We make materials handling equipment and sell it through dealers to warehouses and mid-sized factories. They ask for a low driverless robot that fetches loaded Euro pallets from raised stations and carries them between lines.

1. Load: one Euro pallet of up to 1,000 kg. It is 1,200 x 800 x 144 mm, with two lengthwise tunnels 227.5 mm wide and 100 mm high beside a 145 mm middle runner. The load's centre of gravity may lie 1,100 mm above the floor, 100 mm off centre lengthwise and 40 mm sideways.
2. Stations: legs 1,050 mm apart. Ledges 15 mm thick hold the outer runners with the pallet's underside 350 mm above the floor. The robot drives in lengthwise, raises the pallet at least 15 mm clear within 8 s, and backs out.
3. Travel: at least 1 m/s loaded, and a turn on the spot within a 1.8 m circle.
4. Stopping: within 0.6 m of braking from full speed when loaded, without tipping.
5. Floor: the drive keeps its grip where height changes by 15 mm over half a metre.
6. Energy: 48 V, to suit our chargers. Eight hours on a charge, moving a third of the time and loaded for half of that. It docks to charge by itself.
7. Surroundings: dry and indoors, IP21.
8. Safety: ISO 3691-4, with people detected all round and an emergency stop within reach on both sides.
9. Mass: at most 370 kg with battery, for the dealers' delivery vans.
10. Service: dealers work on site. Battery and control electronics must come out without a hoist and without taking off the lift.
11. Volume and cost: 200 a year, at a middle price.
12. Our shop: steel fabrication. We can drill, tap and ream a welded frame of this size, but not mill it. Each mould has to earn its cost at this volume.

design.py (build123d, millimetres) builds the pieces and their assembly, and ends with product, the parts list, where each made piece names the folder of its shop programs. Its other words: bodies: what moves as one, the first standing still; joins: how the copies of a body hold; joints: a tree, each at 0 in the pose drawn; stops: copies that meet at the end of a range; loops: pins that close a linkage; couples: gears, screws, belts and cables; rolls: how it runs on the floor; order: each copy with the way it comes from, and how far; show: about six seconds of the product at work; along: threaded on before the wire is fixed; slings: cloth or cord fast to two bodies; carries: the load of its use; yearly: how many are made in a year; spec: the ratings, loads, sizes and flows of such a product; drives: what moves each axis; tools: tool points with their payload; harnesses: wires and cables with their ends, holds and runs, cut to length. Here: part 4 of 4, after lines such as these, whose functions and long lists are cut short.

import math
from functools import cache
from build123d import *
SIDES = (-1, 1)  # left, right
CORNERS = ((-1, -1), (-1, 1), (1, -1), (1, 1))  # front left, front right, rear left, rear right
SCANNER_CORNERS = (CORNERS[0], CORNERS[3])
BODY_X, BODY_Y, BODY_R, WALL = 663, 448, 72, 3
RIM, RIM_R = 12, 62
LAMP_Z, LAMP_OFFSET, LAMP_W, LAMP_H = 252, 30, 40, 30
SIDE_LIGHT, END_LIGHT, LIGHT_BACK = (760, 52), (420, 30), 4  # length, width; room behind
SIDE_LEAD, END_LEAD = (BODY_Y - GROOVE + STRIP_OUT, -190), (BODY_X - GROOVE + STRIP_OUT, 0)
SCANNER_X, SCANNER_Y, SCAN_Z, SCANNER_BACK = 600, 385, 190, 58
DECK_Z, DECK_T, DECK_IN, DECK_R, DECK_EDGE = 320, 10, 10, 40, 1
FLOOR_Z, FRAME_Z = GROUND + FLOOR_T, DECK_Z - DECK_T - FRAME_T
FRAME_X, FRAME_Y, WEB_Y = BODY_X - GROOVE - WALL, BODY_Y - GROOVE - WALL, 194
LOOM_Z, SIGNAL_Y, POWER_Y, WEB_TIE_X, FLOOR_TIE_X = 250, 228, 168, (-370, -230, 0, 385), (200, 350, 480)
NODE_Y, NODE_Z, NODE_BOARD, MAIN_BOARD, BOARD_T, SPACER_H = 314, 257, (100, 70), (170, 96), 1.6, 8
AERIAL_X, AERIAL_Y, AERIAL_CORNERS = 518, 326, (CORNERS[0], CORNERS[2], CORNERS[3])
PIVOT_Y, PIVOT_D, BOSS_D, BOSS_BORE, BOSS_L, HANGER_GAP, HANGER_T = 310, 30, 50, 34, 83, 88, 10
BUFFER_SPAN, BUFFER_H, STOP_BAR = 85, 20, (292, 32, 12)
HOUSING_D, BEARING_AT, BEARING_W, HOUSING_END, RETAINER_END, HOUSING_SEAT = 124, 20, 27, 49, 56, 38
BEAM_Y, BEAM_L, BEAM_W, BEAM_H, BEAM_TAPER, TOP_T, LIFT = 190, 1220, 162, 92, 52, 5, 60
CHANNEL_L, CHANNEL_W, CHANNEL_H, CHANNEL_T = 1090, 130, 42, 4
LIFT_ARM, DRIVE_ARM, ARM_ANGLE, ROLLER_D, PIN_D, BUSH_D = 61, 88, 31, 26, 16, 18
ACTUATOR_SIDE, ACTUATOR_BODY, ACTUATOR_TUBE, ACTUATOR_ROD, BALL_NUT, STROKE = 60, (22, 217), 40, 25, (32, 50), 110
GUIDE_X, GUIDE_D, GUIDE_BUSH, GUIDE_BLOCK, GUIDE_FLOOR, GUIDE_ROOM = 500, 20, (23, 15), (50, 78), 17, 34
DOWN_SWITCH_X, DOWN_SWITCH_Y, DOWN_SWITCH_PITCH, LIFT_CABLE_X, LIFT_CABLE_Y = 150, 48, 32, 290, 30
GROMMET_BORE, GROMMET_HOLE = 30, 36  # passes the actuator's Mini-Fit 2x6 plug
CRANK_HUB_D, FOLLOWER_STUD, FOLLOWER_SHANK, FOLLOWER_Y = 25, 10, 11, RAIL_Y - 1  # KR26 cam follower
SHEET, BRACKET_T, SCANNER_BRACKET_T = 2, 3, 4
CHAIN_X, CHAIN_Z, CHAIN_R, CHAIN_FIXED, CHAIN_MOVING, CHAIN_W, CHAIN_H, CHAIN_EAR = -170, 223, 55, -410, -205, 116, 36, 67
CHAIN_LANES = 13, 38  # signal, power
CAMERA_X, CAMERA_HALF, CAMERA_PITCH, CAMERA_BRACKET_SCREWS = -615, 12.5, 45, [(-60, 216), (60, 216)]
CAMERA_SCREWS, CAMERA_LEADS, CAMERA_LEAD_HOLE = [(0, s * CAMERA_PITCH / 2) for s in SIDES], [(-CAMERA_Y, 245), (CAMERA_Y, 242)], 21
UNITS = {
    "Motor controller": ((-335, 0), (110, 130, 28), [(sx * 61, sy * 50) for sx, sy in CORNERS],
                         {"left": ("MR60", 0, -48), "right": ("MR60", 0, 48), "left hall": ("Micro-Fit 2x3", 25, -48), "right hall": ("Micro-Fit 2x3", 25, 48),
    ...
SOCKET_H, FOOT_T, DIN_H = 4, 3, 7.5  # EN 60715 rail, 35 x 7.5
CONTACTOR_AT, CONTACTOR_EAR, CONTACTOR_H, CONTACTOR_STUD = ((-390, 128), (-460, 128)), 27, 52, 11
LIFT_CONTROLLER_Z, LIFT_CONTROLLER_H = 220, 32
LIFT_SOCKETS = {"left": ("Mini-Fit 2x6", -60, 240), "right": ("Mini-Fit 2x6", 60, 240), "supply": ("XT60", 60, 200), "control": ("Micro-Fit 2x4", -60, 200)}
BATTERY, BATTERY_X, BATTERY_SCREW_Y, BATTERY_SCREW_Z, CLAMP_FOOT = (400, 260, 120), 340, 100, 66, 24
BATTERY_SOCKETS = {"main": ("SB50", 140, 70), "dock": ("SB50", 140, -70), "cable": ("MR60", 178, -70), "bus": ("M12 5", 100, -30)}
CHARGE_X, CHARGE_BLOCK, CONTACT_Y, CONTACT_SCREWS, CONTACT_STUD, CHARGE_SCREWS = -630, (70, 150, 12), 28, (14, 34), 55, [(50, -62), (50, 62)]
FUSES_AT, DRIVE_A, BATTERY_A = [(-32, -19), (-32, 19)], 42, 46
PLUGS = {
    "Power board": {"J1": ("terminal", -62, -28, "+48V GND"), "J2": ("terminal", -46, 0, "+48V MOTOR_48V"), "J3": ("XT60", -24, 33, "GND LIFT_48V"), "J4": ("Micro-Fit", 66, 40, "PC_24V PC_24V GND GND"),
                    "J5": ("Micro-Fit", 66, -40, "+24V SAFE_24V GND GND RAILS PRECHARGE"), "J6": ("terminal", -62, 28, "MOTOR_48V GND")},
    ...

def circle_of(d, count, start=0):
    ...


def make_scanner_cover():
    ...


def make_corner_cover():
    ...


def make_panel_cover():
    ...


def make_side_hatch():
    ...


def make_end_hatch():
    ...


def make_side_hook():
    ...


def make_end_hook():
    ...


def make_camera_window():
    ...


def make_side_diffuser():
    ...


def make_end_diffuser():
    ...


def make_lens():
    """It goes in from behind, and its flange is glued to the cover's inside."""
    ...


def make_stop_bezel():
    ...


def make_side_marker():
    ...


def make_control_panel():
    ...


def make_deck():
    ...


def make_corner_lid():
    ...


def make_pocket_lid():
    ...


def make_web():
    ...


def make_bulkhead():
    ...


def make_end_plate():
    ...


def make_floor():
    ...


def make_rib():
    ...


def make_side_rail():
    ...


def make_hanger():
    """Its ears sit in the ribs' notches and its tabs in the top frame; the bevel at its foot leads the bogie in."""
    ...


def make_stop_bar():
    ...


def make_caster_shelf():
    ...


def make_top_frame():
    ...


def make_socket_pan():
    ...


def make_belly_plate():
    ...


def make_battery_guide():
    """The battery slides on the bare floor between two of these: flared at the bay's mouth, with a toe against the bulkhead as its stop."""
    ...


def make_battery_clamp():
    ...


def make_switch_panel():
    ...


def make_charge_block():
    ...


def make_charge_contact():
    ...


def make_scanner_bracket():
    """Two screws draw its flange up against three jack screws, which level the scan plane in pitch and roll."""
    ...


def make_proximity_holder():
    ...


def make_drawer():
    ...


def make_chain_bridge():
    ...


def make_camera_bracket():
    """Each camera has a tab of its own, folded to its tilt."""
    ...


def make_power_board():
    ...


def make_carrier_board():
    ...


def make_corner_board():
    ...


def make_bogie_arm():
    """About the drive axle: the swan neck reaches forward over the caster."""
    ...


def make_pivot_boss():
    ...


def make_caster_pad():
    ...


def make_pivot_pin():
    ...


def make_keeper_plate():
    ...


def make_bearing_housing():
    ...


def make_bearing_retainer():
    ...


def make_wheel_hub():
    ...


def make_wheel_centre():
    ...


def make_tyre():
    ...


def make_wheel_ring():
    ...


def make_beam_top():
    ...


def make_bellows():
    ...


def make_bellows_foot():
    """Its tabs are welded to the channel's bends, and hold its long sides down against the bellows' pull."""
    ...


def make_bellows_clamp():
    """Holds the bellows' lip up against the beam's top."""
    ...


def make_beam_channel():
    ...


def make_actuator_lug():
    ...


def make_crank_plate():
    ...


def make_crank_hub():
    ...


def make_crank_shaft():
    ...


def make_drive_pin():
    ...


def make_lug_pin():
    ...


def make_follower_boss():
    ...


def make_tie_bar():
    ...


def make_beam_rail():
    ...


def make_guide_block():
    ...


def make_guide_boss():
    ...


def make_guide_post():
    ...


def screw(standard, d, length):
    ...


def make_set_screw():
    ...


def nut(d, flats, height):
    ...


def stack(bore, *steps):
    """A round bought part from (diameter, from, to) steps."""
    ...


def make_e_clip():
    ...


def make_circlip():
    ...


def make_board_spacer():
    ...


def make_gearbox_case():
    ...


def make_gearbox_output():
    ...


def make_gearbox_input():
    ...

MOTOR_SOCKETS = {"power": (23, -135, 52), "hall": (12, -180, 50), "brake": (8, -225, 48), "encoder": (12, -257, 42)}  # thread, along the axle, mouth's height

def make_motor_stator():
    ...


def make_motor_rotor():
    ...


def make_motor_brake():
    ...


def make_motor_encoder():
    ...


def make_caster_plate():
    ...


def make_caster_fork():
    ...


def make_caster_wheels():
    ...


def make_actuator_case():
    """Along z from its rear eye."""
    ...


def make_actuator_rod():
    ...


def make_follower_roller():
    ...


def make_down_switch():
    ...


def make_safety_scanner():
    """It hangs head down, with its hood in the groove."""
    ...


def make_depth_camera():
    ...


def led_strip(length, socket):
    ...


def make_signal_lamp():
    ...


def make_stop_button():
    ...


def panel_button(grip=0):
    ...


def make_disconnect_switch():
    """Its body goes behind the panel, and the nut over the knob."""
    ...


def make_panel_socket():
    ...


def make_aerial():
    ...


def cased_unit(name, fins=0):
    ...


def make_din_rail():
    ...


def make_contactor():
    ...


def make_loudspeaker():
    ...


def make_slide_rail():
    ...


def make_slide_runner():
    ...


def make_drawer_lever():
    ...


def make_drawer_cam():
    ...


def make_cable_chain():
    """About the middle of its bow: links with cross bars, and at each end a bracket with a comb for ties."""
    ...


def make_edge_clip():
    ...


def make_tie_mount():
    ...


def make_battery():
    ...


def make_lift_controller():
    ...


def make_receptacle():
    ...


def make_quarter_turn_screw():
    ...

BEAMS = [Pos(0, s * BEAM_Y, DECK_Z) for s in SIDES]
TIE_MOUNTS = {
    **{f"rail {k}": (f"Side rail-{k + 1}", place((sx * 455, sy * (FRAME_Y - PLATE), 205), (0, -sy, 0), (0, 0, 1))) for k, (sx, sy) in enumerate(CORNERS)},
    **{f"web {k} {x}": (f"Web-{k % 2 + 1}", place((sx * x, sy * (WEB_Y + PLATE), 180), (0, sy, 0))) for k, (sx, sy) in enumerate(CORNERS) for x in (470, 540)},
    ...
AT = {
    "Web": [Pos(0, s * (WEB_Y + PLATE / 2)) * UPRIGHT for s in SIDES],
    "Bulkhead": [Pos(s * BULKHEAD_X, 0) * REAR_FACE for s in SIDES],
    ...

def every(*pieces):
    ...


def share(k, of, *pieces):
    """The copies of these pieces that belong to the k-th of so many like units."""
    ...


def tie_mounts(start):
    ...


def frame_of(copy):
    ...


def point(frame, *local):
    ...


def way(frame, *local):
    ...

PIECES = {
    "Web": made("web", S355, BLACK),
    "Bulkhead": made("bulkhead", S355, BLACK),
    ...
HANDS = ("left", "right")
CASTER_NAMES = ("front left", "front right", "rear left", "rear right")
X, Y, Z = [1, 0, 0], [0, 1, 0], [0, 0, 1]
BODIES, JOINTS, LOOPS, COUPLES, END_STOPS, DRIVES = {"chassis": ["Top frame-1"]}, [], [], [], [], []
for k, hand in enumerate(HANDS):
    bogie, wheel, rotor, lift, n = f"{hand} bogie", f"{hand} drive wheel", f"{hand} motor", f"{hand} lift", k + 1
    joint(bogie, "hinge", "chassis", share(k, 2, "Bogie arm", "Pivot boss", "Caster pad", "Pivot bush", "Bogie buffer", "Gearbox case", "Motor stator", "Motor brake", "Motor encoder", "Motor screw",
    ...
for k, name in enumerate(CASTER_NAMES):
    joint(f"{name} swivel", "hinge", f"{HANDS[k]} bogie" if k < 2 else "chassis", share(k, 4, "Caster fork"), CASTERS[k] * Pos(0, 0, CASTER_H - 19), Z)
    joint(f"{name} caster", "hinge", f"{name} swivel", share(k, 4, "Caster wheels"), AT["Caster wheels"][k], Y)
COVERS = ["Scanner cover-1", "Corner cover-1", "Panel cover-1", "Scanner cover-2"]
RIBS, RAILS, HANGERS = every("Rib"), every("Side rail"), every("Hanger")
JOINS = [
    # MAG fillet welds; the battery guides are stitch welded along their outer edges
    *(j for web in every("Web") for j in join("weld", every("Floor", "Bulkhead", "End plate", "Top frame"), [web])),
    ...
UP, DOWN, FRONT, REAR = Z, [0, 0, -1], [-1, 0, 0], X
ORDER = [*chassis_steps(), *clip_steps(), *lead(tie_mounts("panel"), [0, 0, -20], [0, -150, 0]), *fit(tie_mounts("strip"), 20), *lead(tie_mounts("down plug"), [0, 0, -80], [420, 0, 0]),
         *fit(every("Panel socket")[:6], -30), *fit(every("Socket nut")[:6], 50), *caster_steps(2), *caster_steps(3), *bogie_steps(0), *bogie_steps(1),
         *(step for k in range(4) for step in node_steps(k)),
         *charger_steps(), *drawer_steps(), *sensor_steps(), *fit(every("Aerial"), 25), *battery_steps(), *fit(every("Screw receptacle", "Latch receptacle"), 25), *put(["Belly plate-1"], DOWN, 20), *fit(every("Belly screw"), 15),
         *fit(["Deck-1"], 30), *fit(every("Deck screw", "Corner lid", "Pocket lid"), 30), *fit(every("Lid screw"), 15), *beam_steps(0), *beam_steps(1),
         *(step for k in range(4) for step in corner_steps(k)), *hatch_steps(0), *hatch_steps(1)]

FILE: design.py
# ---------------------------------------------------------------- wiring
# 48 V, fused 60 A: battery > disconnect switch > power board > both contactors > power board > motor controller, and through 15 A to the lift controller.
# At their rating the drives draw 42 A from a low pack and the rest 4 A; the 76 A of their peak last under a second. The lift works only at standstill.
# The safety PLC precharges both controllers through a relay and resistor before it closes the contactors. The braking resistor takes what the battery can't.
# The dock contacts (40 A) and the cable socket (15 A) each have their own port on the battery, which stays dead until it senses its own charger.
# 24 V from the power board: PC_24V (fused 2.5 A: computer, router), SAFE_24V (3.15 A: safety PLC, scanners, contactor coils, brakes, both controllers' logic),
# +24V (3 A: carrier and corner boards; behind it 0.75 A for each corner's lights and 0.5 A for the deck).
# The power button tells the carrier board to draw RAILS low, which switches PC_24V and SAFE_24V on.
# CAN: computer, motor controller, carrier board, lift controller, battery. Ethernet: computer, safety PLC, scanners, deck.
# The safety PLC reads the encoders and passes their counts on to the motor controller; by speed, direction and the down switches it selects the scanners' fields.
# The four stop buttons lie in series on two channels into the PLC. It calls a quick stop, then takes torque off, drops the brakes and opens both contactors, which cuts drives and lift.
# Only the PLC feeds the brakes. The release switch is a two-channel input to it: the brakes open for pushing only with the contactors open and no stop button pressed.
# Strips, lamps, proximity sensors and stop buttons: the corner boards.
HARNESSES, MAIN_WIRE = [], "16 mm2 silicone"
COLOURS = "white brown green yellow grey pink blue violet orange".split()
# The free lengths along each harness, in the order of its runs
FREE_LENGTHS = {
    "left power loom": [462, 155, 130, 225, 135, 275, 120, 125, 145, 165, 175, 210, 230, 69, 240, 290, 245],
    "left signal loom": [462, 305, 155, 145, 225, 160, 170, 185, 165, 105, 135, 195, 130, 135, 180, 160, 180, 210, 110, 190, 240],
    "left beam harness": [145, 80, 140, 150, 140, 80],
    "right power loom": [462, 155, 135, 370, 275, 120, 125, 145, 165, 180, 210, 235, 68, 165, 190, 215, 260, 210, 250, 190],
    "right signal loom": [462, 355, 155, 225, 225, 160, 170, 130, 155, 165, 105, 135, 180, 160, 180, 210, 115, 105, 85],
    "right beam harness": [145, 80, 140, 150, 80, 140],
    **{f"{name} cover harness": [280, 205, 63, 130] for name in CASTER_NAMES},
    **{f"{name} sensor harness": [105, 170, 150, 75, 165, 75, *([165, 290] if sx == sy else [385])] for name, (sx, sy) in zip(CASTER_NAMES, CORNERS)},
    "panel harness": [100, 70, 110, 130],
    "charge loom": [95, 95, 510, 360],
    "charging socket lead": [100],
    "contactor loop": [82, 275],
    "contactor link": [48],
    "drive supply": [250],
    "resistor lead": [210],
    "contactor coils": [260, 120, 115],
    "computer supply": [120, 185, 175],
    "carrier supply": [220],
    "PLC link": [145],
    "drive safety link": [245],
    "PLC network lead": [335],
    "CAN link": [105, 215],
    "network lead": [185],
    "left camera lead": [100],
    "right camera lead": [90],
    "loudspeaker lead": [110],
}


class Harness:
    def __init__(self, name, after):
        self.ends, self.holds, self.pins, self.lengths = {}, {}, {}, iter(FREE_LENGTHS.get(name, ()))
        self.data = {"name": name, "after": after, "ends": self.ends, "holds": self.holds, "runs": [], "wires": [], "cables": []}
        HARNESSES.append(self.data)

    def plug(self, board, ref):
        name, (family, _, _, nets) = f"{board} {ref}", PLUGS[board.rpartition("-")[0]][ref]
        self.ends[name], self.pins[name] = {"board": board, "ref": ref, **({"amps": 76, "mm2": 16, "keyed": "numbered sleeve"} if family == "terminal" else {})}, nets.split()
        return name

    def end(self, copy, by, at, out, name="", row=None, **more):
        """at, out and row: in the copy's own frame."""
        name, frame = f"{copy} {name}".strip(), frame_of(copy)
        self.ends[name], self.pins[name] = {"on": copy, "by": by, "at": point(frame, *at), "out": way(frame, *out), **({"row": way(frame, *row)} if row else {}), **more}, []
        return name

    def socket(self, unit, name):
        plug, x, y = UNITS[unit][3][name]
        return self.end(f"{unit}-1", plug, (x, y, UNITS[unit][1][2] + SOCKET_H), Z, name, Y, keyed="numbered sleeve")

    def inline(self, copy, by, at, out, name, mates=None):
        """One half of a plug pair; at and out in the product's frame. mates: the harness of the other half."""
        self.ends[name], self.pins[name] = {"on": copy, "by": by, "at": list(at), "out": list(out), "row": Y if out[0] else X, **({"mates": f"{mates}.{name}"} if mates else {})}, []
        return name

    def hold(self, at, along, **by):
        name = f"{'tie' if 'tie' in by else 'tape' if by else 'fork'} {len(self.holds) + 1}"
        self.holds[name] = {"at": list(at), "along": list(along), **by}
        return name

    def clip(self, n, r):
        return self.hold(point(AT["Edge clip"][n], 9, 0, 2 + r), X, tie=f"Edge clip-{n + 1}")

    def mount(self, name, r=3):
        frame = TIE_MOUNTS[name][1]
        return self.hold(point(frame, 0, 0, 5 + r), way(frame, *X), tie=tie_mounts(name)[0])

    def length(self, a, b):
        """Between two holds in line the loom is pulled straight."""
        spots = [self.holds[name]["at"] for name in (a, b) if name in self.holds]
        return math.ceil(math.dist(*spots) + 0.5) if len(spots) == 2 and math.dist(spots[0][1:], spots[1][1:]) < 3 else next(self.lengths, 0)

    def run(self, first, *onward, **more):
        via, points = [first], []
        for item in onward:
            if isinstance(item, str):
                via, points = [*via, self.length(via[-1], item), *points, item], []
            else:
                points.append(list(item))
        self.data["runs"].append({"via": via, **more})
        return via[-1]

    def pin(self, end, net):
        if net not in self.pins[end]:
            self.pins[end].append(net)
        k = self.pins[end].index(net)
        if "board" not in self.ends[end] or self.pins[end].count(net) > 1:
            self.pins[end][k] = None
        return str(k + 1)

    def cores(self, a, b, nets):
        for k, net in enumerate(nets.split()):
            yield net, self.pin(a, net.split(">")[0]), self.pin(b, net.split(">")[-1]), "black" if net == "GND" else "red" if net[-2:] in ("4V", "8V", "5V") else COLOURS[k % len(COLOURS)]

    def wires(self, a, b, nets, size, amps):
        self.data["wires"] += [[net, f"{a}.{p}", f"{b}.{q}", f"{size} {colour}", amps] for net, p, q, colour in self.cores(a, b, nets)]

    def cable(self, a, b, nets, mm2, amps=0.1, kind="cable"):
        cores = [[*core, amps] for core in self.cores(a, b, nets)]
        self.data["cables"].append({"kind": f"{len(cores)}x{mm2} {kind}", "from": a, "to": b, "cores": cores})

    def ready_made(self, a, b, kind, d, amps=0.1):
        self.data["cables"].append({"kind": kind, "from": a, "to": b, "d": d, "amps": amps})


PANEL_CORES = {"Halt button-1": "TEST_1 HALT HALT_LAMP GND", "Restart button-1": "TEST_2 RESTART RESTART_LAMP GND", "Key switch-1": "TEST_3 AUTO MANUAL", "Power button-1": "+24V POWER_KEY"}


def panel_plug(h, side, mates=None):
    return h.inline("Panel cover-1", "Micro-Fit 2x7", (612, -378, 205.5), (0, side, 0), "panel plug", mates)


def down_plug(h, k, side, mates=None):
    return h.inline(tie_mounts("down plug")[k], "Micro-Fit 2x3", point(TIE_MOUNTS[f"down plug {k}"][1], 0, 0, 9), (side, 0, 0), "down plug", mates)


def button(h, copy):
    return h.end(copy, "screw", (0, 0, -26), DOWN, row=X, pitch=5)


def through_chain(h, y, r):
    """Ties a loom of radius r to both of the chain's combs."""
    reach = CHAIN_R + CHAIN_H / 2 - 7 - r
    low, high = (h.hold((x - 7, y, CHAIN_Z + s * reach), X, tie="Cable chain-1") for x, s in ((CHAIN_MOVING, -1), (CHAIN_FIXED, 1)))
    bow = [(CHAIN_X + u, y, CHAIN_Z + v) for u, v in circle_of(2 * CHAIN_R, 8, -90)[:5]]
    return low, h.run(low, *bow, high, chain=True)


def power_loom(k):
    s, hand, n = SIDES[k], HANDS[k], k + 1
    h, r, thin = Harness(f"{hand} power loom", "Switch panel screw-1"), (8.5, 10.5)[k], (4.5, 8)[k]
    fan, high = through_chain(h, s * CHAIN_LANES[1], r)
    phases, halls = (h.run(fan, h.socket("Motor controller", name)) for name in (hand, f"{hand} hall"))
    plc = h.run(fan, *([(-330, -60, 185)], [(-310, 20, 225), (-380, -100, 215)])[k], h.socket("Safety PLC", f"{hand} drive"))
    carrier = hand == "left" and h.run(fan, h.plug("Carrier board-1", "J3"))
    on_web = lambda x, r=r: h.hold((x, s * (WEB_Y - r - 1.5), LOOM_Z + 12), X, tie=f"Web-{n}")
    turn = h.run(high, (-475, s * 75, 275), (-480, s * 130, 268), (-430, s * 180, 263), on_web(WEB_TIE_X[0]), cover="braid")
    fork = h.run(turn, on_web(WEB_TIE_X[1]), h.clip(len(RIBS) + k, r), cover="braid")
    rear = h.run(fork, on_web(WEB_TIE_X[2], thin), h.clip(len(RIBS) + 2 + k, thin), cover="braid")

    def motor(piece, name, plug):
        _, along, top = MOTOR_SOCKETS[name]
        return h.run(fork, h.end(f"{piece}-{n}", plug, (0, top, along), Y, name))

    h.wires(phases, motor("Motor stator", "power", "M23 4"), f"U{n} V{n} W{n}", "AWG12 silicone", 21)
    h.cable(halls, motor("Motor stator", "hall", "M12 5"), f"HALL{n}_5V GND HALL{n}_U HALL{n}_V HALL{n}_W", 0.14, kind="screened cable")
    brake = motor("Motor brake", "brake", "M8 3")
    h.pins[brake] = [f"BRAKE{n}_24V", None, f"BRAKE{n}_RETURN"]  # M8 to IEC 61076-2-104: its pins are 1, 3 and 4
    h.cable(plc, brake, f"BRAKE{n}_24V BRAKE{n}_RETURN", 0.34, 0.5)
    h.cable(plc, motor("Motor encoder", "encoder", "M12 8"), f"ENC{n}_5V GND ENC{n}_A+ ENC{n}_A- ENC{n}_B+ ENC{n}_B-", 0.14, kind="screened cable")
    h.cable(plc, h.run(rear, down_plug(h, k, -1)), " ".join(f"SWITCH_24V GND DOWN_{2 * k + m}" for m in (1, 2)), 0.14)
    if hand == "left":
        control = h.run(rear, (205, -150, 235), (240, -100, 205), lift_socket(h, "control"))
        h.cable(carrier, control, "SAFE_24V GND CAN_H CAN_L LIFT_ENABLE", 0.25, kind="screened cable")
        battery = h.run(control, (250, -70, 200), (325, -170, 235), on_web(WEB_TIE_X[3], 3), (440, -130, 268), (440, -50, 255), battery_socket(h, "bus"))
        h.pins[battery] = [None, None, "GND", "CAN_H", "CAN_L"]  # M12 to CiA 303-1
        h.cable(control, battery, "CAN_H CAN_L GND", 0.25, kind="screened cable")
        return
    inlet, outlet = (h.run(fan, h.plug("Power board-1", ref)) for ref in ("J1", "J3"))
    h.wires(outlet, h.run(rear, (205, 140, 225), (225, 85, 203), lift_socket(h, "supply")), "GND LIFT_48V", "2.5 mm2 silicone", 12)
    fork = h.run(rear, on_web(WEB_TIE_X[3], 7))
    battery = h.run(fork, (450, 140, 265), battery_socket(h, "main"))
    studs = [h.end("Disconnect switch-1", "ring M6", (e * 14, 0, -40), (e, 0, 0), name, DOWN) for e, name in zip(SIDES, ("in", "out"))]
    h.run(fork, (500, 170, 250), studs[1])
    h.run(battery, (485, 40, 232), (520, -20, 237), studs[0])
    h.wires(battery, studs[0], "BATTERY_48V", MAIN_WIRE, BATTERY_A)
    h.wires(studs[1], inlet, "+48V", MAIN_WIRE, BATTERY_A)
    h.wires(battery, inlet, "GND", MAIN_WIRE, BATTERY_A)


def lift_socket(h, name):
    plug, y, z = LIFT_SOCKETS[name]
    return h.end("Lift controller-1", plug, (y, z, LIFT_CONTROLLER_H + SOCKET_H), Z, name, X, keyed="numbered sleeve")


def battery_socket(h, name):
    plug, x, y = BATTERY_SOCKETS[name]
    return h.end("Battery-1", plug, (x, y, BATTERY[2] + SOCKET_H), Z, name, Y, keyed="housing colour")


def signal_loom(k):
    s, hand = SIDES[k], HANDS[k]
    h, r = Harness(f"{hand} signal loom", "Switch panel screw-1"), 9
    first, high = through_chain(h, s * CHAIN_LANES[0], r)
    carrier = h.run(first, *([(-272, -25, 200), (-245, -120, 190)], [(-288, 0, 205), (-288, -120, 200)])[k], h.plug("Carrier board-1", f"J{1 + k}"), cover="braid")
    fan = h.run(first, h.hold((-360, s * 13, 172), X))
    plc = h.run(fan, *([(-405, -55, 185)], [(-420, -10, 205), (-435, -80, 195)])[k], h.socket("Safety PLC", hand), cover="braid")
    router = lambda name: h.run(fan, h.socket("Router", name))
    ties = [h.clip(4 * k + n, 8 - (n > 1)) for n in range(4)]
    front = h.run(high, (-490, s * 35, 278), (-530, s * 100, 270), h.hold((-525, s * 160, 262), (0.3, s, 0)), cover="braid")
    middle = h.run(front, *ties[:2], cover="braid")
    rear = h.run(middle, *ties[2:], cover="braid")
    nodes = []
    for c, fork in ((k, front), (k + 2, rear)):
        sx = CORNERS[c][0]
        nodes.append(h.run(fork, (sx * 468, s * 262, NODE_Z), h.plug(f"Corner board-{c + 1}", "J1")))
        if CORNERS[c] in SCANNER_CORNERS:
            supply, data = (h.run(fork, (sx * x, s * y, 242), h.end(f"Safety scanner-{k + 1}", plug, (-SCANNER_BACK - 10, v, 234), FRONT, name)) for plug, name, v, x, y in (("M12 8", "supply", 11, 488, 268), ("M12 4", "data", -11, 503, 255)))
            h.cable(plc, supply, f"SAFE_24V GND OSSD{k + 1}_A OSSD{k + 1}_B " + " ".join(f"FIELD{k + 1}_{pin}" for pin in ("A1", "A2", "B1", "B2")), 0.25, 0.3)
            h.ready_made(router(f"{hand} scanner"), data, "Cat6", 5)
        if CORNERS[c] in AERIAL_CORNERS:
            n = AERIAL_CORNERS.index(CORNERS[c]) + 1
            h.ready_made(router(f"aerial {n}"), h.run(fork, (sx * 510, s * 295, 256), h.end(f"Aerial-{n}", "SMA", (0, 0, -10), DOWN)), "coax", 1.8)
    bus, (a, b, c) = "+24V GND BUS_A BUS_B", range(2 * k, 2 * k + 3)
    h.cable(carrier, nodes[0], f"{bus} STOP_A{a}>A_IN STOP_B{a}>B_IN", 0.25, 1)
    h.cable(*nodes, f"{bus} A_OUT>A_IN B_OUT>B_IN", 0.25, 0.5)
    h.cable(nodes[1], carrier, f"A_OUT>STOP_A{c} B_OUT>STOP_B{c}", 0.14)
    deck = [h.run(middle, h.end(copy, "lead", (0, -10 * s, -12), (0, -s, 0))) for copy in every("Panel socket")[3 * k:3 * k + 3]]
    if hand == "left":
        h.cable(carrier, deck[0], "DECK_24V GND", 0.25, 0.5)
        h.cable(carrier, deck[1], "DECK_IN DECK_OUT GND", 0.14, 0.2)
        h.ready_made(router("deck"), deck[2], "Cat6", 5)
        panel = h.run(rear, (500, -222, 275), (545, -240, 292), h.mount("panel", 4), (545, -380, 262), (580, -420, 222), panel_plug(h, -1))
        h.cable(plc, panel, " ".join(list(PANEL_CORES.values())[:3]), 0.14)
        h.cable(carrier, panel, PANEL_CORES["Power button-1"], 0.25)
    else:
        for socket, name in zip(deck, ("AUX_STOP", "AUX_SAFE_IN", "AUX_SAFE_OUT")):
            h.cable(plc, socket, " ".join(f"{name}_{pin}" for pin in range(1, 5)), 0.14)
        panel = h.run(rear, h.hold((505, 180, 245), (1, -1, 0)))
        h.cable(plc, h.run(panel, button(h, "Brake release switch-1")), "TEST_4 RELEASE RUN", 0.14)
        h.cable(carrier, h.run(panel, h.end("Panel socket-7", "lead", (0, 0, -20), DOWN)), "DECK_24V GND CAN_H CAN_L", 0.14)


def panel_harness():
    """Wired on the cover, and plugged to the loom while the cover is held off."""
    h = Harness("panel harness", "Button nut-1")
    plug = panel_plug(h, 1, "left signal loom")
    for copy, nets in PANEL_CORES.items():
        h.cable(plug, h.run(plug, button(h, copy)), nets, 0.25 if "+24V" in nets else 0.14)


def charge_looms():
    h, z = Harness("charge loom", "Contact screw-1"), FLOOR_Z + 6
    fork, *front = [h.hold((-x, 0, z), X, tie="Floor-1") for x in FLOOR_TIE_X[::-1]]
    contacts = [h.run(fork, h.end(copy, "ring M5", (CONTACT_STUD, 0, SHEET), X, row=Z)) for copy in every("Charge contact")]
    rear = [h.hold((x, 10 - POWER_Y, z), X, tie="Floor-2") for x in FLOOR_TIE_X[:2]]
    battery = h.run(fork, *front, (20, 0, z), (75, -80, z), (120, -155, z), *rear, (420, -160, 120), (445, -140, 225), (472, -90, 240), battery_socket(h, "dock"))
    h.ends[battery]["after"] = "Battery clamp-1"
    for contact, net in zip(contacts, ("DOCK_48V", "GND")):
        h.wires(contact, battery, net, "10 mm2 silicone", 35)
    h = Harness("charging socket lead", "Switch panel screw-1")
    battery = battery_socket(h, "cable")
    h.wires(battery, h.run(battery, h.end("Charging socket-1", "lead", (0, 0, -24), DOWN, row=X, pitch=6)), "CABLE_48V PILOT GND", "2.5 mm2 silicone", 12)


def beam_harness(k):
    h, beam, inboard, n = Harness(f"{HANDS[k]} beam harness", f"Lift bolt-{4 * k + 1}"), BEAMS[k], -SIDES[k], k + 1
    controller, below, fork = lift_socket(h, HANDS[k]), h.hold((275, SIDES[k] * 145, 272), (1, SIDES[k] * 0.6, 0.7)), h.mount(f"beam {k}", 5.5)
    h.run(controller, (230, SIDES[k] * 85, 245), below)
    switches = h.run(below, down_plug(h, k, 1, f"{HANDS[k]} power loom"))
    h.run(below, *(point(beam, LIFT_CABLE_X - u, inboard * LIFT_CABLE_Y, z) for u, z in ((0, -25), (0, 5), (25, 28))), fork, cover="braid")
    actuator = h.run(fork, h.end(f"Actuator case-{n}", "lead", (-20, inboard * 26, ACTUATOR_BODY[0]), DOWN))
    h.cable(controller, actuator, f"LIFT{n}_U LIFT{n}_V LIFT{n}_W", 0.75, 6)
    h.cable(controller, actuator, "GND " + " ".join(f"LIFT{n}_{core}" for core in ("5V", "HALL_U", "HALL_V", "HALL_W", "BRAKE", "IN", "OUT")), 0.14, 0.2)
    for m, (s, switch) in enumerate(zip(SIDES, share(k, 2, "Down switch")), 2 * k + 1):
        over_lugs = [point(beam, x, s * y, z) for x, y, z in ((208, -26, 26), (203, 0, 33), (198, 30, 30)) if s != inboard]
        h.cable(switches, h.run(fork, *over_lugs, h.end(switch, "lead", (10, 0, 18), X)), f"SWITCH_24V GND DOWN_{m}", 0.14)

def corner_harnesses(k):
    """The cover is wired on the bench; its one plug has a loop long enough to go in with the cover held off. Each hatch's lead lets it come out far enough to be unplugged."""
    (sx, sy), board, name = CORNERS[k], f"Corner board-{k + 1}", CASTER_NAMES[k]
    here = lambda x, y, z: (sx * x, sy * y, z)
    h = Harness(f"{name} cover harness", f"Stop button nut-{k + 1}")
    plug, (fork, wall) = h.plug(board, "J2"), (h.hold(here(x, BODY_Y - WALL - r, 224), X, by="tape", on=COVERS[k]) for x, r in ((480, 4.2), (560, 3.2)))
    h.ends[plug]["after"] = f"@corner {k + 1}"
    h.run(plug, here(480, 352, 272), here(485, 385, 250), here(435, 385, 228), here(425, 422, 222), fork, wall)
    stop = h.run(fork, here(518, 420, 245), here(500, 385, 282), here(452, 372, 268), h.end(f"Emergency stop button-{k + 1}", "screw", (0, 0, -36), DOWN, row=X, pitch=4))
    h.cable(plug, stop, "A_IN A_OUT B_IN B_OUT", 0.14)
    for lamp, points in zip(share(k, 4, "Signal lamp"), ([], [here(611, 438, 222), here(637, 422, 220)])):
        below = -way(frame_of(lamp), *Z)[2]
        end = h.run(wall, *points, h.end(lamp, "lead", (57.5, LAMP_OFFSET, 8 * below), (0, 0, below), row=(-0.45, 0.9, 0)))
        h.cable(plug, end, f"LED_24V LAMP_{2 if points else 1}", 0.14)

    h = Harness(f"{name} sensor harness", "Aerial-1")
    plug = h.plug(board, "J3")
    rail = h.run(plug, here(452, 330, 245), h.mount(f"rail {k}"))
    web = h.run(plug, here(440, 290, 228), here(432, 230, 198), h.mount(f"web {k} 470"), h.mount(f"web {k} 540"))
    ways = (rail, here(455, 368, 165), here(455, 385, 145), here(452, 395, 110)), (web, here(592, 232, 160), here(608, 240, 115))
    for n, (sensor, start) in enumerate(zip(share(k, 4, "Proximity sensor"), ways), 1):
        h.cable(plug, h.run(*start, h.mount(f"holder {2 * k + n - 1}", 2), (here(400, 394, 65), here(609, 295, 65))[n - 1], h.end(sensor, "lead", (0, 0, 18), Z)), f"+5V NEAR_{n} GND", 0.14)
    strip, socket, start = (f"Side LED strip-{k % 2 + 1}", SIDE_LEAD, (rail, here(455, 368, 165), here(448, 385, 149), here(420, 396, 148), h.mount(f"strip {k % 2}", 2), here(300, 415, 85), here(215, 415, 95))) if sx == sy else (
        f"End LED strip-{k // 2 + 1}", END_LEAD, (web, here(592, 222, 158), here(612, 190, 140), here(618, 110, 90), here(615, 20, 110)))
    h.cable(plug, h.run(*start, h.end(strip, "JST PA 4", (0, socket[1], -5), DOWN, row=Y)), "LED_24V RED GREEN BLUE", 0.14, 0.3)


def drawer_harnesses():
    after = "Camera bracket screw-1"
    stud = lambda h, n, side, out: h.end(f"Contactor-{n}", "ring M5", (0, side * CONTACTOR_STUD, CONTACTOR_H), out, row=Z)
    h = Harness("contactor loop", after)
    board = h.plug("Power board-1", "J2")
    h.wires(board, h.run(board, stud(h, 1, -1, X)), "+48V", MAIN_WIRE, DRIVE_A)
    h.wires(board, h.run(board, (-330, 132, 165), (-400, 95, 165), (-450, 70, 135), stud(h, 2, -1, (0, -1, 0))), "MOTOR_48V", MAIN_WIRE, DRIVE_A)
    h = Harness("contactor link", after)
    first = stud(h, 1, 1, FRONT)
    h.wires(first, h.run(first, stud(h, 2, 1, X)), "LINK_48V", MAIN_WIRE, DRIVE_A)
    h = Harness("drive supply", after)
    board = h.plug("Power board-1", "J6")
    h.wires(board, h.run(board, (-335, 135, 190), (-355, 70, 190), h.socket("Motor controller", "supply")), "MOTOR_48V GND", MAIN_WIRE, DRIVE_A)
    h = Harness("resistor lead", after)
    controller = h.socket("Motor controller", "resistor")
    resistor = h.run(controller, (-405, 72, 125), (-450, 82, 90), (-495, 110, 110), h.end("Braking resistor-1", "lead", (25, 0, UNITS["Braking resistor"][1][2]), Z, row=X, pitch=8))
    h.wires(controller, resistor, "DUMP_48V CHOPPER", "4 mm2 silicone", 9)
    h = Harness("contactor coils", after)
    plc = h.socket("Safety PLC", "coils")
    fork = h.run(plc, (-461, -60, 220), h.hold((-445, 80, 205), (0, 1, -1)))
    for n in (1, 2):
        h.cable(plc, h.run(fork, h.end(f"Contactor-{n}", "lead", (-15, -2, CONTACTOR_H), Z)), f"COIL_{n} GND MIRROR{n}_IN MIRROR{n}_OUT", 0.14)
    h = Harness("computer supply", after)
    board = h.plug("Power board-1", "J4")
    fork = h.run(board, (-230, 172, 120), *(h.mount(name) for name in TIE_MOUNTS if "drawer" in name))
    for unit, over in (("Computer", (-522, 110, 195)), ("Router", (-497, 90, 140))):
        h.cable(board, h.run(fork, over, h.socket(unit, "supply")), "PC_24V GND", 0.34, 1.5)
    h = Harness("carrier supply", after)
    board = h.plug("Power board-1", "J5")
    h.cable(board, h.run(board, (-200, 0, 110), h.plug("Carrier board-1", "J6")), PLUGS["Power board"]["J5"][3], 0.5, 3)
    h = Harness("PLC link", after)
    board = h.plug("Carrier board-1", "J5")
    h.cable(board, h.run(board, (-360, -154, 165), h.socket("Safety PLC", "carrier")), PLUGS["Carrier board"]["J5"][3].strip(" -"), 0.34, 2.2)
    h = Harness("drive safety link", after)
    plc = h.socket("Safety PLC", "controller")
    controller = h.run(plc, (-395, -150, 195), (-362, -95, 190), h.socket("Motor controller", "safety"))
    h.cable(plc, controller, "SAFE_24V GND STO_A STO_B QUICK_STOP", 0.25, 0.2)
    h.cable(plc, controller, " ".join(f"COUNT{n}_{line}" for n in (1, 2) for line in ("A+", "A-", "B+", "B-")), 0.14, kind="screened cable")
    h = Harness("PLC network lead", after)
    plc = h.socket("Safety PLC", "net")
    h.ready_made(plc, h.run(plc, (-478, -120, 215), (-480, -40, 225), (-440, 25, 195), h.socket("Router", "PLC")), "Cat6", 5)
    h = Harness("CAN link", after)
    board = h.plug("Carrier board-1", "J4")
    controller = h.run(board, (-355, -72, 125), h.socket("Motor controller", "bus"))
    h.cable(board, controller, "CAN_H CAN_L GND", 0.14)
    h.pins[controller].clear()
    h.cable(controller, h.run(controller, (-440, -66, 130), (-500, -72, 190), h.socket("Computer", "bus")), "CAN_H CAN_L GND", 0.14)
    h = Harness("network lead", after)
    computer = h.socket("Computer", "net")
    h.ready_made(computer, h.run(computer, (-490, 30, 218), h.socket("Router", "computer")), "Cat6", 5)
    for hand, camera in zip(HANDS, every("Depth camera")):
        h = Harness(f"{hand} camera lead", after)
        computer = h.socket("Computer", f"{hand} camera")
        h.ready_made(computer, h.run(computer, h.end(camera, "USB-C", (CAMERA_HALF, 0, 0), X, row=Y)), "USB cable", 4, 0.7)
    h = Harness("loudspeaker lead", after)
    computer = h.socket("Computer", "sound")
    h.cable(computer, h.run(computer, (-545, -105, 175), h.end("Loudspeaker-1", "solder", (0, 0, 26), Z, row=X, pitch=8)), "SOUND+ SOUND-", 0.25, 0.6)


for k in range(2):
    power_loom(k)
    signal_loom(k)
    beam_harness(k)
for k in range(4):
    corner_harnesses(k)
panel_harness()
charge_looms()
drawer_harnesses()


def copies(name, piece):
    return [at * piece for at in AT[name]]


if __name__ == "__main__":
    assembly = Compound(children=[
        *copies("Web", make_web()),  # Web
        *copies("Bulkhead", make_bulkhead()),  # Bulkhead
        *copies("End plate", make_end_plate()),  # End plate
        *copies("Floor", make_floor()),  # Floor
        *copies("Rib", make_rib()),  # Rib
        *copies("Side rail", make_side_rail()),  # Side rail
        *copies("Hanger", make_hanger()),  # Hanger
        *copies("Stop bar", make_stop_bar()),  # Stop bar
        *copies("Caster shelf", make_caster_shelf()),  # Caster shelf
        *copies("Top frame", make_top_frame()),  # Top frame
        *copies("Socket pan", make_socket_pan()),  # Socket pan
        *copies("Battery guide", make_battery_guide()),  # Battery guide
        *copies("Belly plate", make_belly_plate()),  # Belly plate
        *copies("Belly screw", screw("ISO7380", 4, 6)),  # Belly screw
        *copies("Deck", make_deck()),  # Deck
        *copies("Deck screw", screw("ISO10642", 8, 20)),  # Deck screw
        *copies("Corner lid", make_corner_lid()),  # Corner lid
        *copies("Pocket lid", make_pocket_lid()),  # Pocket lid
        *copies("Lid screw", screw("ISO10642", 4, 8)),  # Lid screw
        *copies("Bogie arm", make_bogie_arm()),  # Bogie arm
        *copies("Pivot boss", make_pivot_boss()),  # Pivot boss
        *copies("Caster pad", make_caster_pad()),  # Caster pad
        *copies("Pivot bush", stack(PIVOT_D, (BOSS_BORE, -24, 0), (42, 0, 2))),  # Pivot bush
        *copies("Pivot pin", make_pivot_pin()),  # Pivot pin
        *copies("Keeper plate", make_keeper_plate()),  # Keeper plate
        *copies("Keeper screw", screw("ISO4762", 6, 12)),  # Keeper screw
        *copies("Bogie buffer", stack(0, (20, 0, BUFFER_H), (6, -12, 0))),  # Bogie buffer
        *copies("Gearbox case", make_gearbox_case()),  # Gearbox case
        *copies("Gearbox output", make_gearbox_output()),  # Gearbox output
        *copies("Gearbox input", make_gearbox_input()),  # Gearbox input
        *copies("Motor stator", make_motor_stator()),  # Motor stator
        *copies("Motor rotor", make_motor_rotor()),  # Motor rotor
        *copies("Motor brake", make_motor_brake()),  # Motor brake
        *copies("Motor encoder", make_motor_encoder()),  # Motor encoder
        *copies("Clamp screw", screw("ISO4762", 5, 16)),  # Clamp screw
        *copies("Motor screw", screw("ISO4762", 6, 20)),  # Motor screw
        *copies("Gearbox screw", screw("ISO4762", 8, 60)),  # Gearbox screw
        *copies("Bearing housing", make_bearing_housing()),  # Bearing housing
        *copies("Bearing retainer", make_bearing_retainer()),  # Bearing retainer
        *copies("Retainer screw", screw("ISO4762", 5, 16)),  # Retainer screw
        *copies("Hub bearing outer ring", stack(53, (72, BEARING_AT, BEARING_AT + BEARING_W))),  # Hub bearing outer ring
        *copies("Hub bearing inner ring", stack(35, (52.95, BEARING_AT, BEARING_AT + BEARING_W))),  # Hub bearing inner ring
        *copies("Hub seal", stack(45, (62, HOUSING_END, RETAINER_END))),  # Hub seal
        *copies("Hub circlip", make_circlip()),  # Hub circlip
        *copies("Wheel hub", make_wheel_hub()),  # Wheel hub
        *copies("Wheel centre", make_wheel_centre()),  # Wheel centre
        *copies("Tyre", make_tyre()),  # Tyre
        *copies("Wheel ring", make_wheel_ring()),  # Wheel ring
        *copies("Wheel screw", screw("ISO7380", 8, 25)),  # Wheel screw
        *copies("Caster plate", make_caster_plate()),  # Caster plate
        *copies("Caster fork", make_caster_fork()),  # Caster fork
        *copies("Caster wheels", make_caster_wheels()),  # Caster wheels
        *copies("Caster screw", screw("ISO4762", 10, 35)),  # Caster screw
        *copies("Caster nut", nut(10, 16, 11.4)),  # Caster nut
        *copies("Beam channel", make_beam_channel()),  # Beam channel
        *copies("Actuator lug", make_actuator_lug()),  # Actuator lug
        *copies("Guide boss", make_guide_boss()),  # Guide boss
        *copies("Lift bolt", screw("ISO4762", 8, 25)),  # Lift bolt
        *copies("Crank hub", make_crank_hub()),  # Crank hub
        *copies("Crank plate", make_crank_plate()),  # Crank plate
        *copies("Crank bush", stack(PIN_D, (BUSH_D, 0, 20))),  # Crank bush
        *copies("Crank shaft", make_crank_shaft()),  # Crank shaft
        *copies("Crank shaft clip", make_e_clip()),  # Crank shaft clip
        *copies("Follower stud", stack(0, (FOLLOWER_STUD, -23, 0), (19, 0, 0.5), (13, 0.5, 10.6), (18.5, 10.6, 12.6))),  # Follower stud
        *copies("Follower roller", make_follower_roller()),  # Follower roller
        *copies("Follower boss", make_follower_boss()),  # Follower boss
        *copies("Drive pin", make_drive_pin()),  # Drive pin
        *copies("Drive pin clip", make_e_clip()),  # Drive pin clip
        *copies("Tie bar", make_tie_bar()),  # Tie bar
        *copies("Tie bush", stack(PIN_D, (BUSH_D, 0, 5.5))),  # Tie bush
        *copies("Actuator case", make_actuator_case()),  # Actuator case
        *copies("Actuator rod", make_actuator_rod()),  # Actuator rod
        *copies("Lug pin", make_lug_pin()),  # Lug pin
        *copies("Lug pin clip", make_e_clip()),  # Lug pin clip
        *copies("Beam rail", make_beam_rail()),  # Beam rail
        *copies("Guide block", make_guide_block()),  # Guide block
        *copies("Guide bush", stack(GUIDE_D + 0.05, (GUIDE_BUSH[0], 0, GUIDE_BUSH[1]))),  # Guide bush
        *copies("Guide screw", screw("ISO7380", 8, 25)),  # Guide screw
        *copies("Guide post", make_guide_post()),  # Guide post
        *copies("Down switch", make_down_switch()),  # Down switch
        *copies("Down switch screw", screw("ISO4762", 3, 8)),  # Down switch screw
        *copies("Grommet", stack(GROMMET_BORE, (GROMMET_HOLE + 2, -3, 0), (GROMMET_HOLE, 0, CHANNEL_T), (GROMMET_HOLE + 6, CHANNEL_T, CHANNEL_T + 3))),  # Grommet
        *copies("Bellows", make_bellows()),  # Bellows
        *copies("Bellows foot", make_bellows_foot()),  # Bellows foot
        *copies("Foot screw", screw("ISO7380", 5, 10)),  # Foot screw
        *copies("Bellows clamp", make_bellows_clamp()),  # Bellows clamp
        *copies("Beam top", make_beam_top()),  # Beam top
        *copies("Beam top screw", screw("ISO10642", 5, 12)),  # Beam top screw
        *copies("Slide rail", make_slide_rail()),  # Slide rail
        *copies("Slide runner", make_slide_runner()),  # Slide runner
        *copies("Slide screw", screw("ISO7380", 4, 8)),  # Slide screw
        *copies("Runner screw", screw("ISO7380", 4, 8)),  # Runner screw
        *copies("Drawer", make_drawer()),  # Drawer
        *copies("Chain bridge", make_chain_bridge()),  # Chain bridge
        *copies("Camera bracket", make_camera_bracket()),  # Camera bracket
        *copies("Clinch nut", stack(4, (5.4, -0.9, 0), (7.9, 0, 2))),  # Clinch nut
        *copies("Unit screw", screw("ISO7380", 4, 8)),  # Unit screw
        *copies("Motor controller", cased_unit("Motor controller")),  # Motor controller
        *copies("Braking resistor", cased_unit("Braking resistor")),  # Braking resistor
        *copies("Router", cased_unit("Router")),  # Router
        *copies("Computer", cased_unit("Computer", fins=11)),  # Computer
        *copies("Safety PLC", cased_unit("Safety PLC")),  # Safety PLC
        *copies("DIN rail", make_din_rail()),  # DIN rail
        *copies("Contactor", make_contactor()),  # Contactor
        *copies("Carrier board", make_carrier_board()),  # Carrier board
        *copies("Power board", make_power_board()),  # Power board
        *copies("Corner board", make_corner_board()),  # Corner board
        *copies("Standoff", stack(3, (4.2, 0, SHEET + SPACER_H))),  # Standoff
        *copies("Board spacer", make_board_spacer()),  # Board spacer
        *copies("Board screw", screw("ISO4762", 3, 5)),  # Board screw
        *copies("Loudspeaker", make_loudspeaker()),  # Loudspeaker
        *copies("Loudspeaker screw", screw("ISO7380", 4, 8)),  # Loudspeaker screw
        *copies("Depth camera", make_depth_camera()),  # Depth camera
        *copies("Camera grommet", stack(18, (23, -3, 0), (CAMERA_LEAD_HOLE, 0, SHEET), (26, SHEET, SHEET + 3))),  # Camera grommet
        *copies("Camera screw", screw("ISO4762", 3, 5)),  # Camera screw
        *copies("Camera bracket screw", screw("ISO7380", 4, 8)),  # Camera bracket screw
        *copies("Drawer lever", make_drawer_lever()),  # Drawer lever
        *copies("Drawer cam", make_drawer_cam()),  # Drawer cam
        *copies("Lever nut", nut(16, 20, 4)),  # Lever nut
        *copies("Cable chain", make_cable_chain()),  # Cable chain
        *copies("Chain head screw", screw("ISO10642", 5, 16)),  # Chain head screw
        *copies("Chain foot screw", screw("ISO7380", 4, 12)),  # Chain foot screw
        *copies("Battery", make_battery()),  # Battery
        *copies("Battery clamp", make_battery_clamp()),  # Battery clamp
        *copies("Battery screw", screw("ISO7380", 4, 8)),  # Battery screw
        *copies("Switch panel", make_switch_panel()),  # Switch panel
        *copies("Switch panel screw", screw("ISO7380", 5, 10)),  # Switch panel screw
        *copies("Disconnect switch", make_disconnect_switch()),  # Disconnect switch
        *copies("Brake release switch", panel_button(grip=6)),  # Brake release switch
        *copies("Charging socket", stack(0, (30, 0, 14), (22, -14, 0), (20, -24, -14))),  # Charging socket
        *copies("Switch nut", nut(22, 26, 4)),  # Switch nut
        *copies("Panel socket", make_panel_socket()),  # Panel socket
        *copies("Socket nut", nut(16, 20, 4)),  # Socket nut
        *copies("Lift controller", make_lift_controller()),  # Lift controller
        *copies("Lift controller screw", screw("ISO7380", 5, 10)),  # Lift controller screw
        *copies("Charge block", make_charge_block()),  # Charge block
        *copies("Charge block screw", screw("ISO7380", 4, 16)),  # Charge block screw
        *copies("Charge contact", make_charge_contact()),  # Charge contact
        *copies("Contact screw", screw("ISO7380", 4, 12)),  # Contact screw
        *copies("Contact stud", stack(0, (5, 0, 12))),  # Contact stud
        *copies("Contact nut", nut(5, 8, 6.2)),  # Contact nut
        *copies("Safety scanner", make_safety_scanner()),  # Safety scanner
        *copies("Scanner bracket", make_scanner_bracket()),  # Scanner bracket
        *copies("Scanner screw", screw("ISO7380", 5, 10)),  # Scanner screw
        *copies("Scanner bracket screw", screw("ISO7380", 5, 16)),  # Scanner bracket screw
        *copies("Scanner jack screw", make_set_screw()),  # Scanner jack screw
        *copies("Proximity holder", make_proximity_holder()),  # Proximity holder
        *copies("Holder screw", screw("ISO7380", 4, 8)),  # Holder screw
        *copies("Proximity sensor", stack(0, (13, -6, 0), (8, 0, 18))),  # Proximity sensor
        *copies("Proximity nut", nut(8, 13, 4)),  # Proximity nut
        *copies("Edge clip", make_edge_clip()),  # Edge clip
        *copies("Tie mount", make_tie_mount()),  # Tie mount
        *copies("Aerial", make_aerial()),  # Aerial
        *copies("Scanner cover", make_scanner_cover()),  # Scanner cover
        *copies("Corner cover", make_corner_cover()),  # Corner cover
        *copies("Panel cover", make_panel_cover()),  # Panel cover
        *copies("Cover screw", screw("ISO7380", 5, 10)),  # Cover screw
        *copies("Front lens", make_lens()),  # Front lens
        *copies("Rear lens", make_lens()),  # Rear lens
        *copies("Signal lamp", make_signal_lamp()),  # Signal lamp
        *copies("Stop bezel", make_stop_bezel()),  # Stop bezel
        *copies("Emergency stop button", make_stop_button()),  # Emergency stop button
        *copies("Stop button nut", nut(22, 26, 4)),  # Stop button nut
        *copies("Side marker", make_side_marker()),  # Side marker
        *copies("Control panel", make_control_panel()),  # Control panel
        *copies("Halt button", panel_button()),  # Halt button
        *copies("Restart button", panel_button()),  # Restart button
        *copies("Power button", panel_button()),  # Power button
        *copies("Key switch", panel_button(grip=2)),  # Key switch
        *copies("Button nut", nut(22, 26, 4)),  # Button nut
        *copies("Side hatch", make_side_hatch()),  # Side hatch
        *copies("End hatch", make_end_hatch()),  # End hatch
        *copies("Side hook", make_side_hook()),  # Side hook
        *copies("End hook", make_end_hook()),  # End hook
        *copies("Camera window", make_camera_window()),  # Camera window
        *copies("Rear blank", make_camera_window()),  # Rear blank
        *copies("Side diffuser", make_side_diffuser()),  # Side diffuser
        *copies("End diffuser", make_end_diffuser()),  # End diffuser
        *copies("Side LED strip", led_strip(SIDE_LIGHT[0], SIDE_LEAD[1])),  # Side LED strip
        *copies("End LED strip", led_strip(END_LIGHT[0], END_LEAD[1])),  # End LED strip
        *copies("Screw receptacle", make_receptacle()),  # Screw receptacle
        *copies("Quarter turn screw", make_quarter_turn_screw()),  # Quarter turn screw
        *copies("Latch receptacle", make_receptacle()),  # Latch receptacle
        *copies("Latch button", stack(0, (20, 0, 3), (12, 3, 5), (8, -WALL - 14, 0))),  # Latch button
    ])

product = {
    "name": "Low-profile pallet transport robot (autonomous mobile robot, 1000 kg, with Euro pallet lift)",
    "yearly": 200,
    "pieces": PIECES,
    "bodies": BODIES,
    "joins": JOINS,
    "joints": JOINTS,  # the drawer's slides and the latches move only in service, and stand shut without joints
    "stops": END_STOPS,
    "loops": LOOPS,
    "couples": COUPLES,
    "drives": DRIVES,
    "slings": [[f"Bellows-{k + 1}", "chassis", f"{hand} lift"] for k, hand in enumerate(HANDS)],  # the bellows only stretch with the lift and carry nothing
    "rolls": {"along": FRONT, "wheels": [*([f"{hand} drive wheel", tyre] for hand, tyre in zip(HANDS, every("Tyre"))), *([f"{name} caster", wheels] for name, wheels in zip(CASTER_NAMES, every("Caster wheels")))]},
    "tools": [{"on": top, "at": point(at, 0, 0, BEAM_H), "payload_kg": 500} for top, at in zip(every("Beam top"), BEAMS)],
    "carries": [{"on": every("Beam top"), "newtons": 9810}],
    "harnesses": HARNESSES,
    "order": ORDER,
    "show": [{"move": {"roll": 600}, "seconds": 1.5}, {"move": {"left lift": LIFT, "right lift": LIFT}, "seconds": 1.6},
             {"move": {"roll": 450, **{f"{name} swivel": 180 for name in CASTER_NAMES}}, "seconds": 0.8}, {"move": {"roll": 0}, "seconds": 1.2},
             {"move": {"left lift": 0, "right lift": 0}, "seconds": 1.4}],
    "spec": {"size": [2 * (BODY_X + RIM), 2 * (BODY_Y + RIM), DECK_Z + BEAM_H], "grams": 300000, "volts": 48, "ip": 21, "run_hours": 8},
}
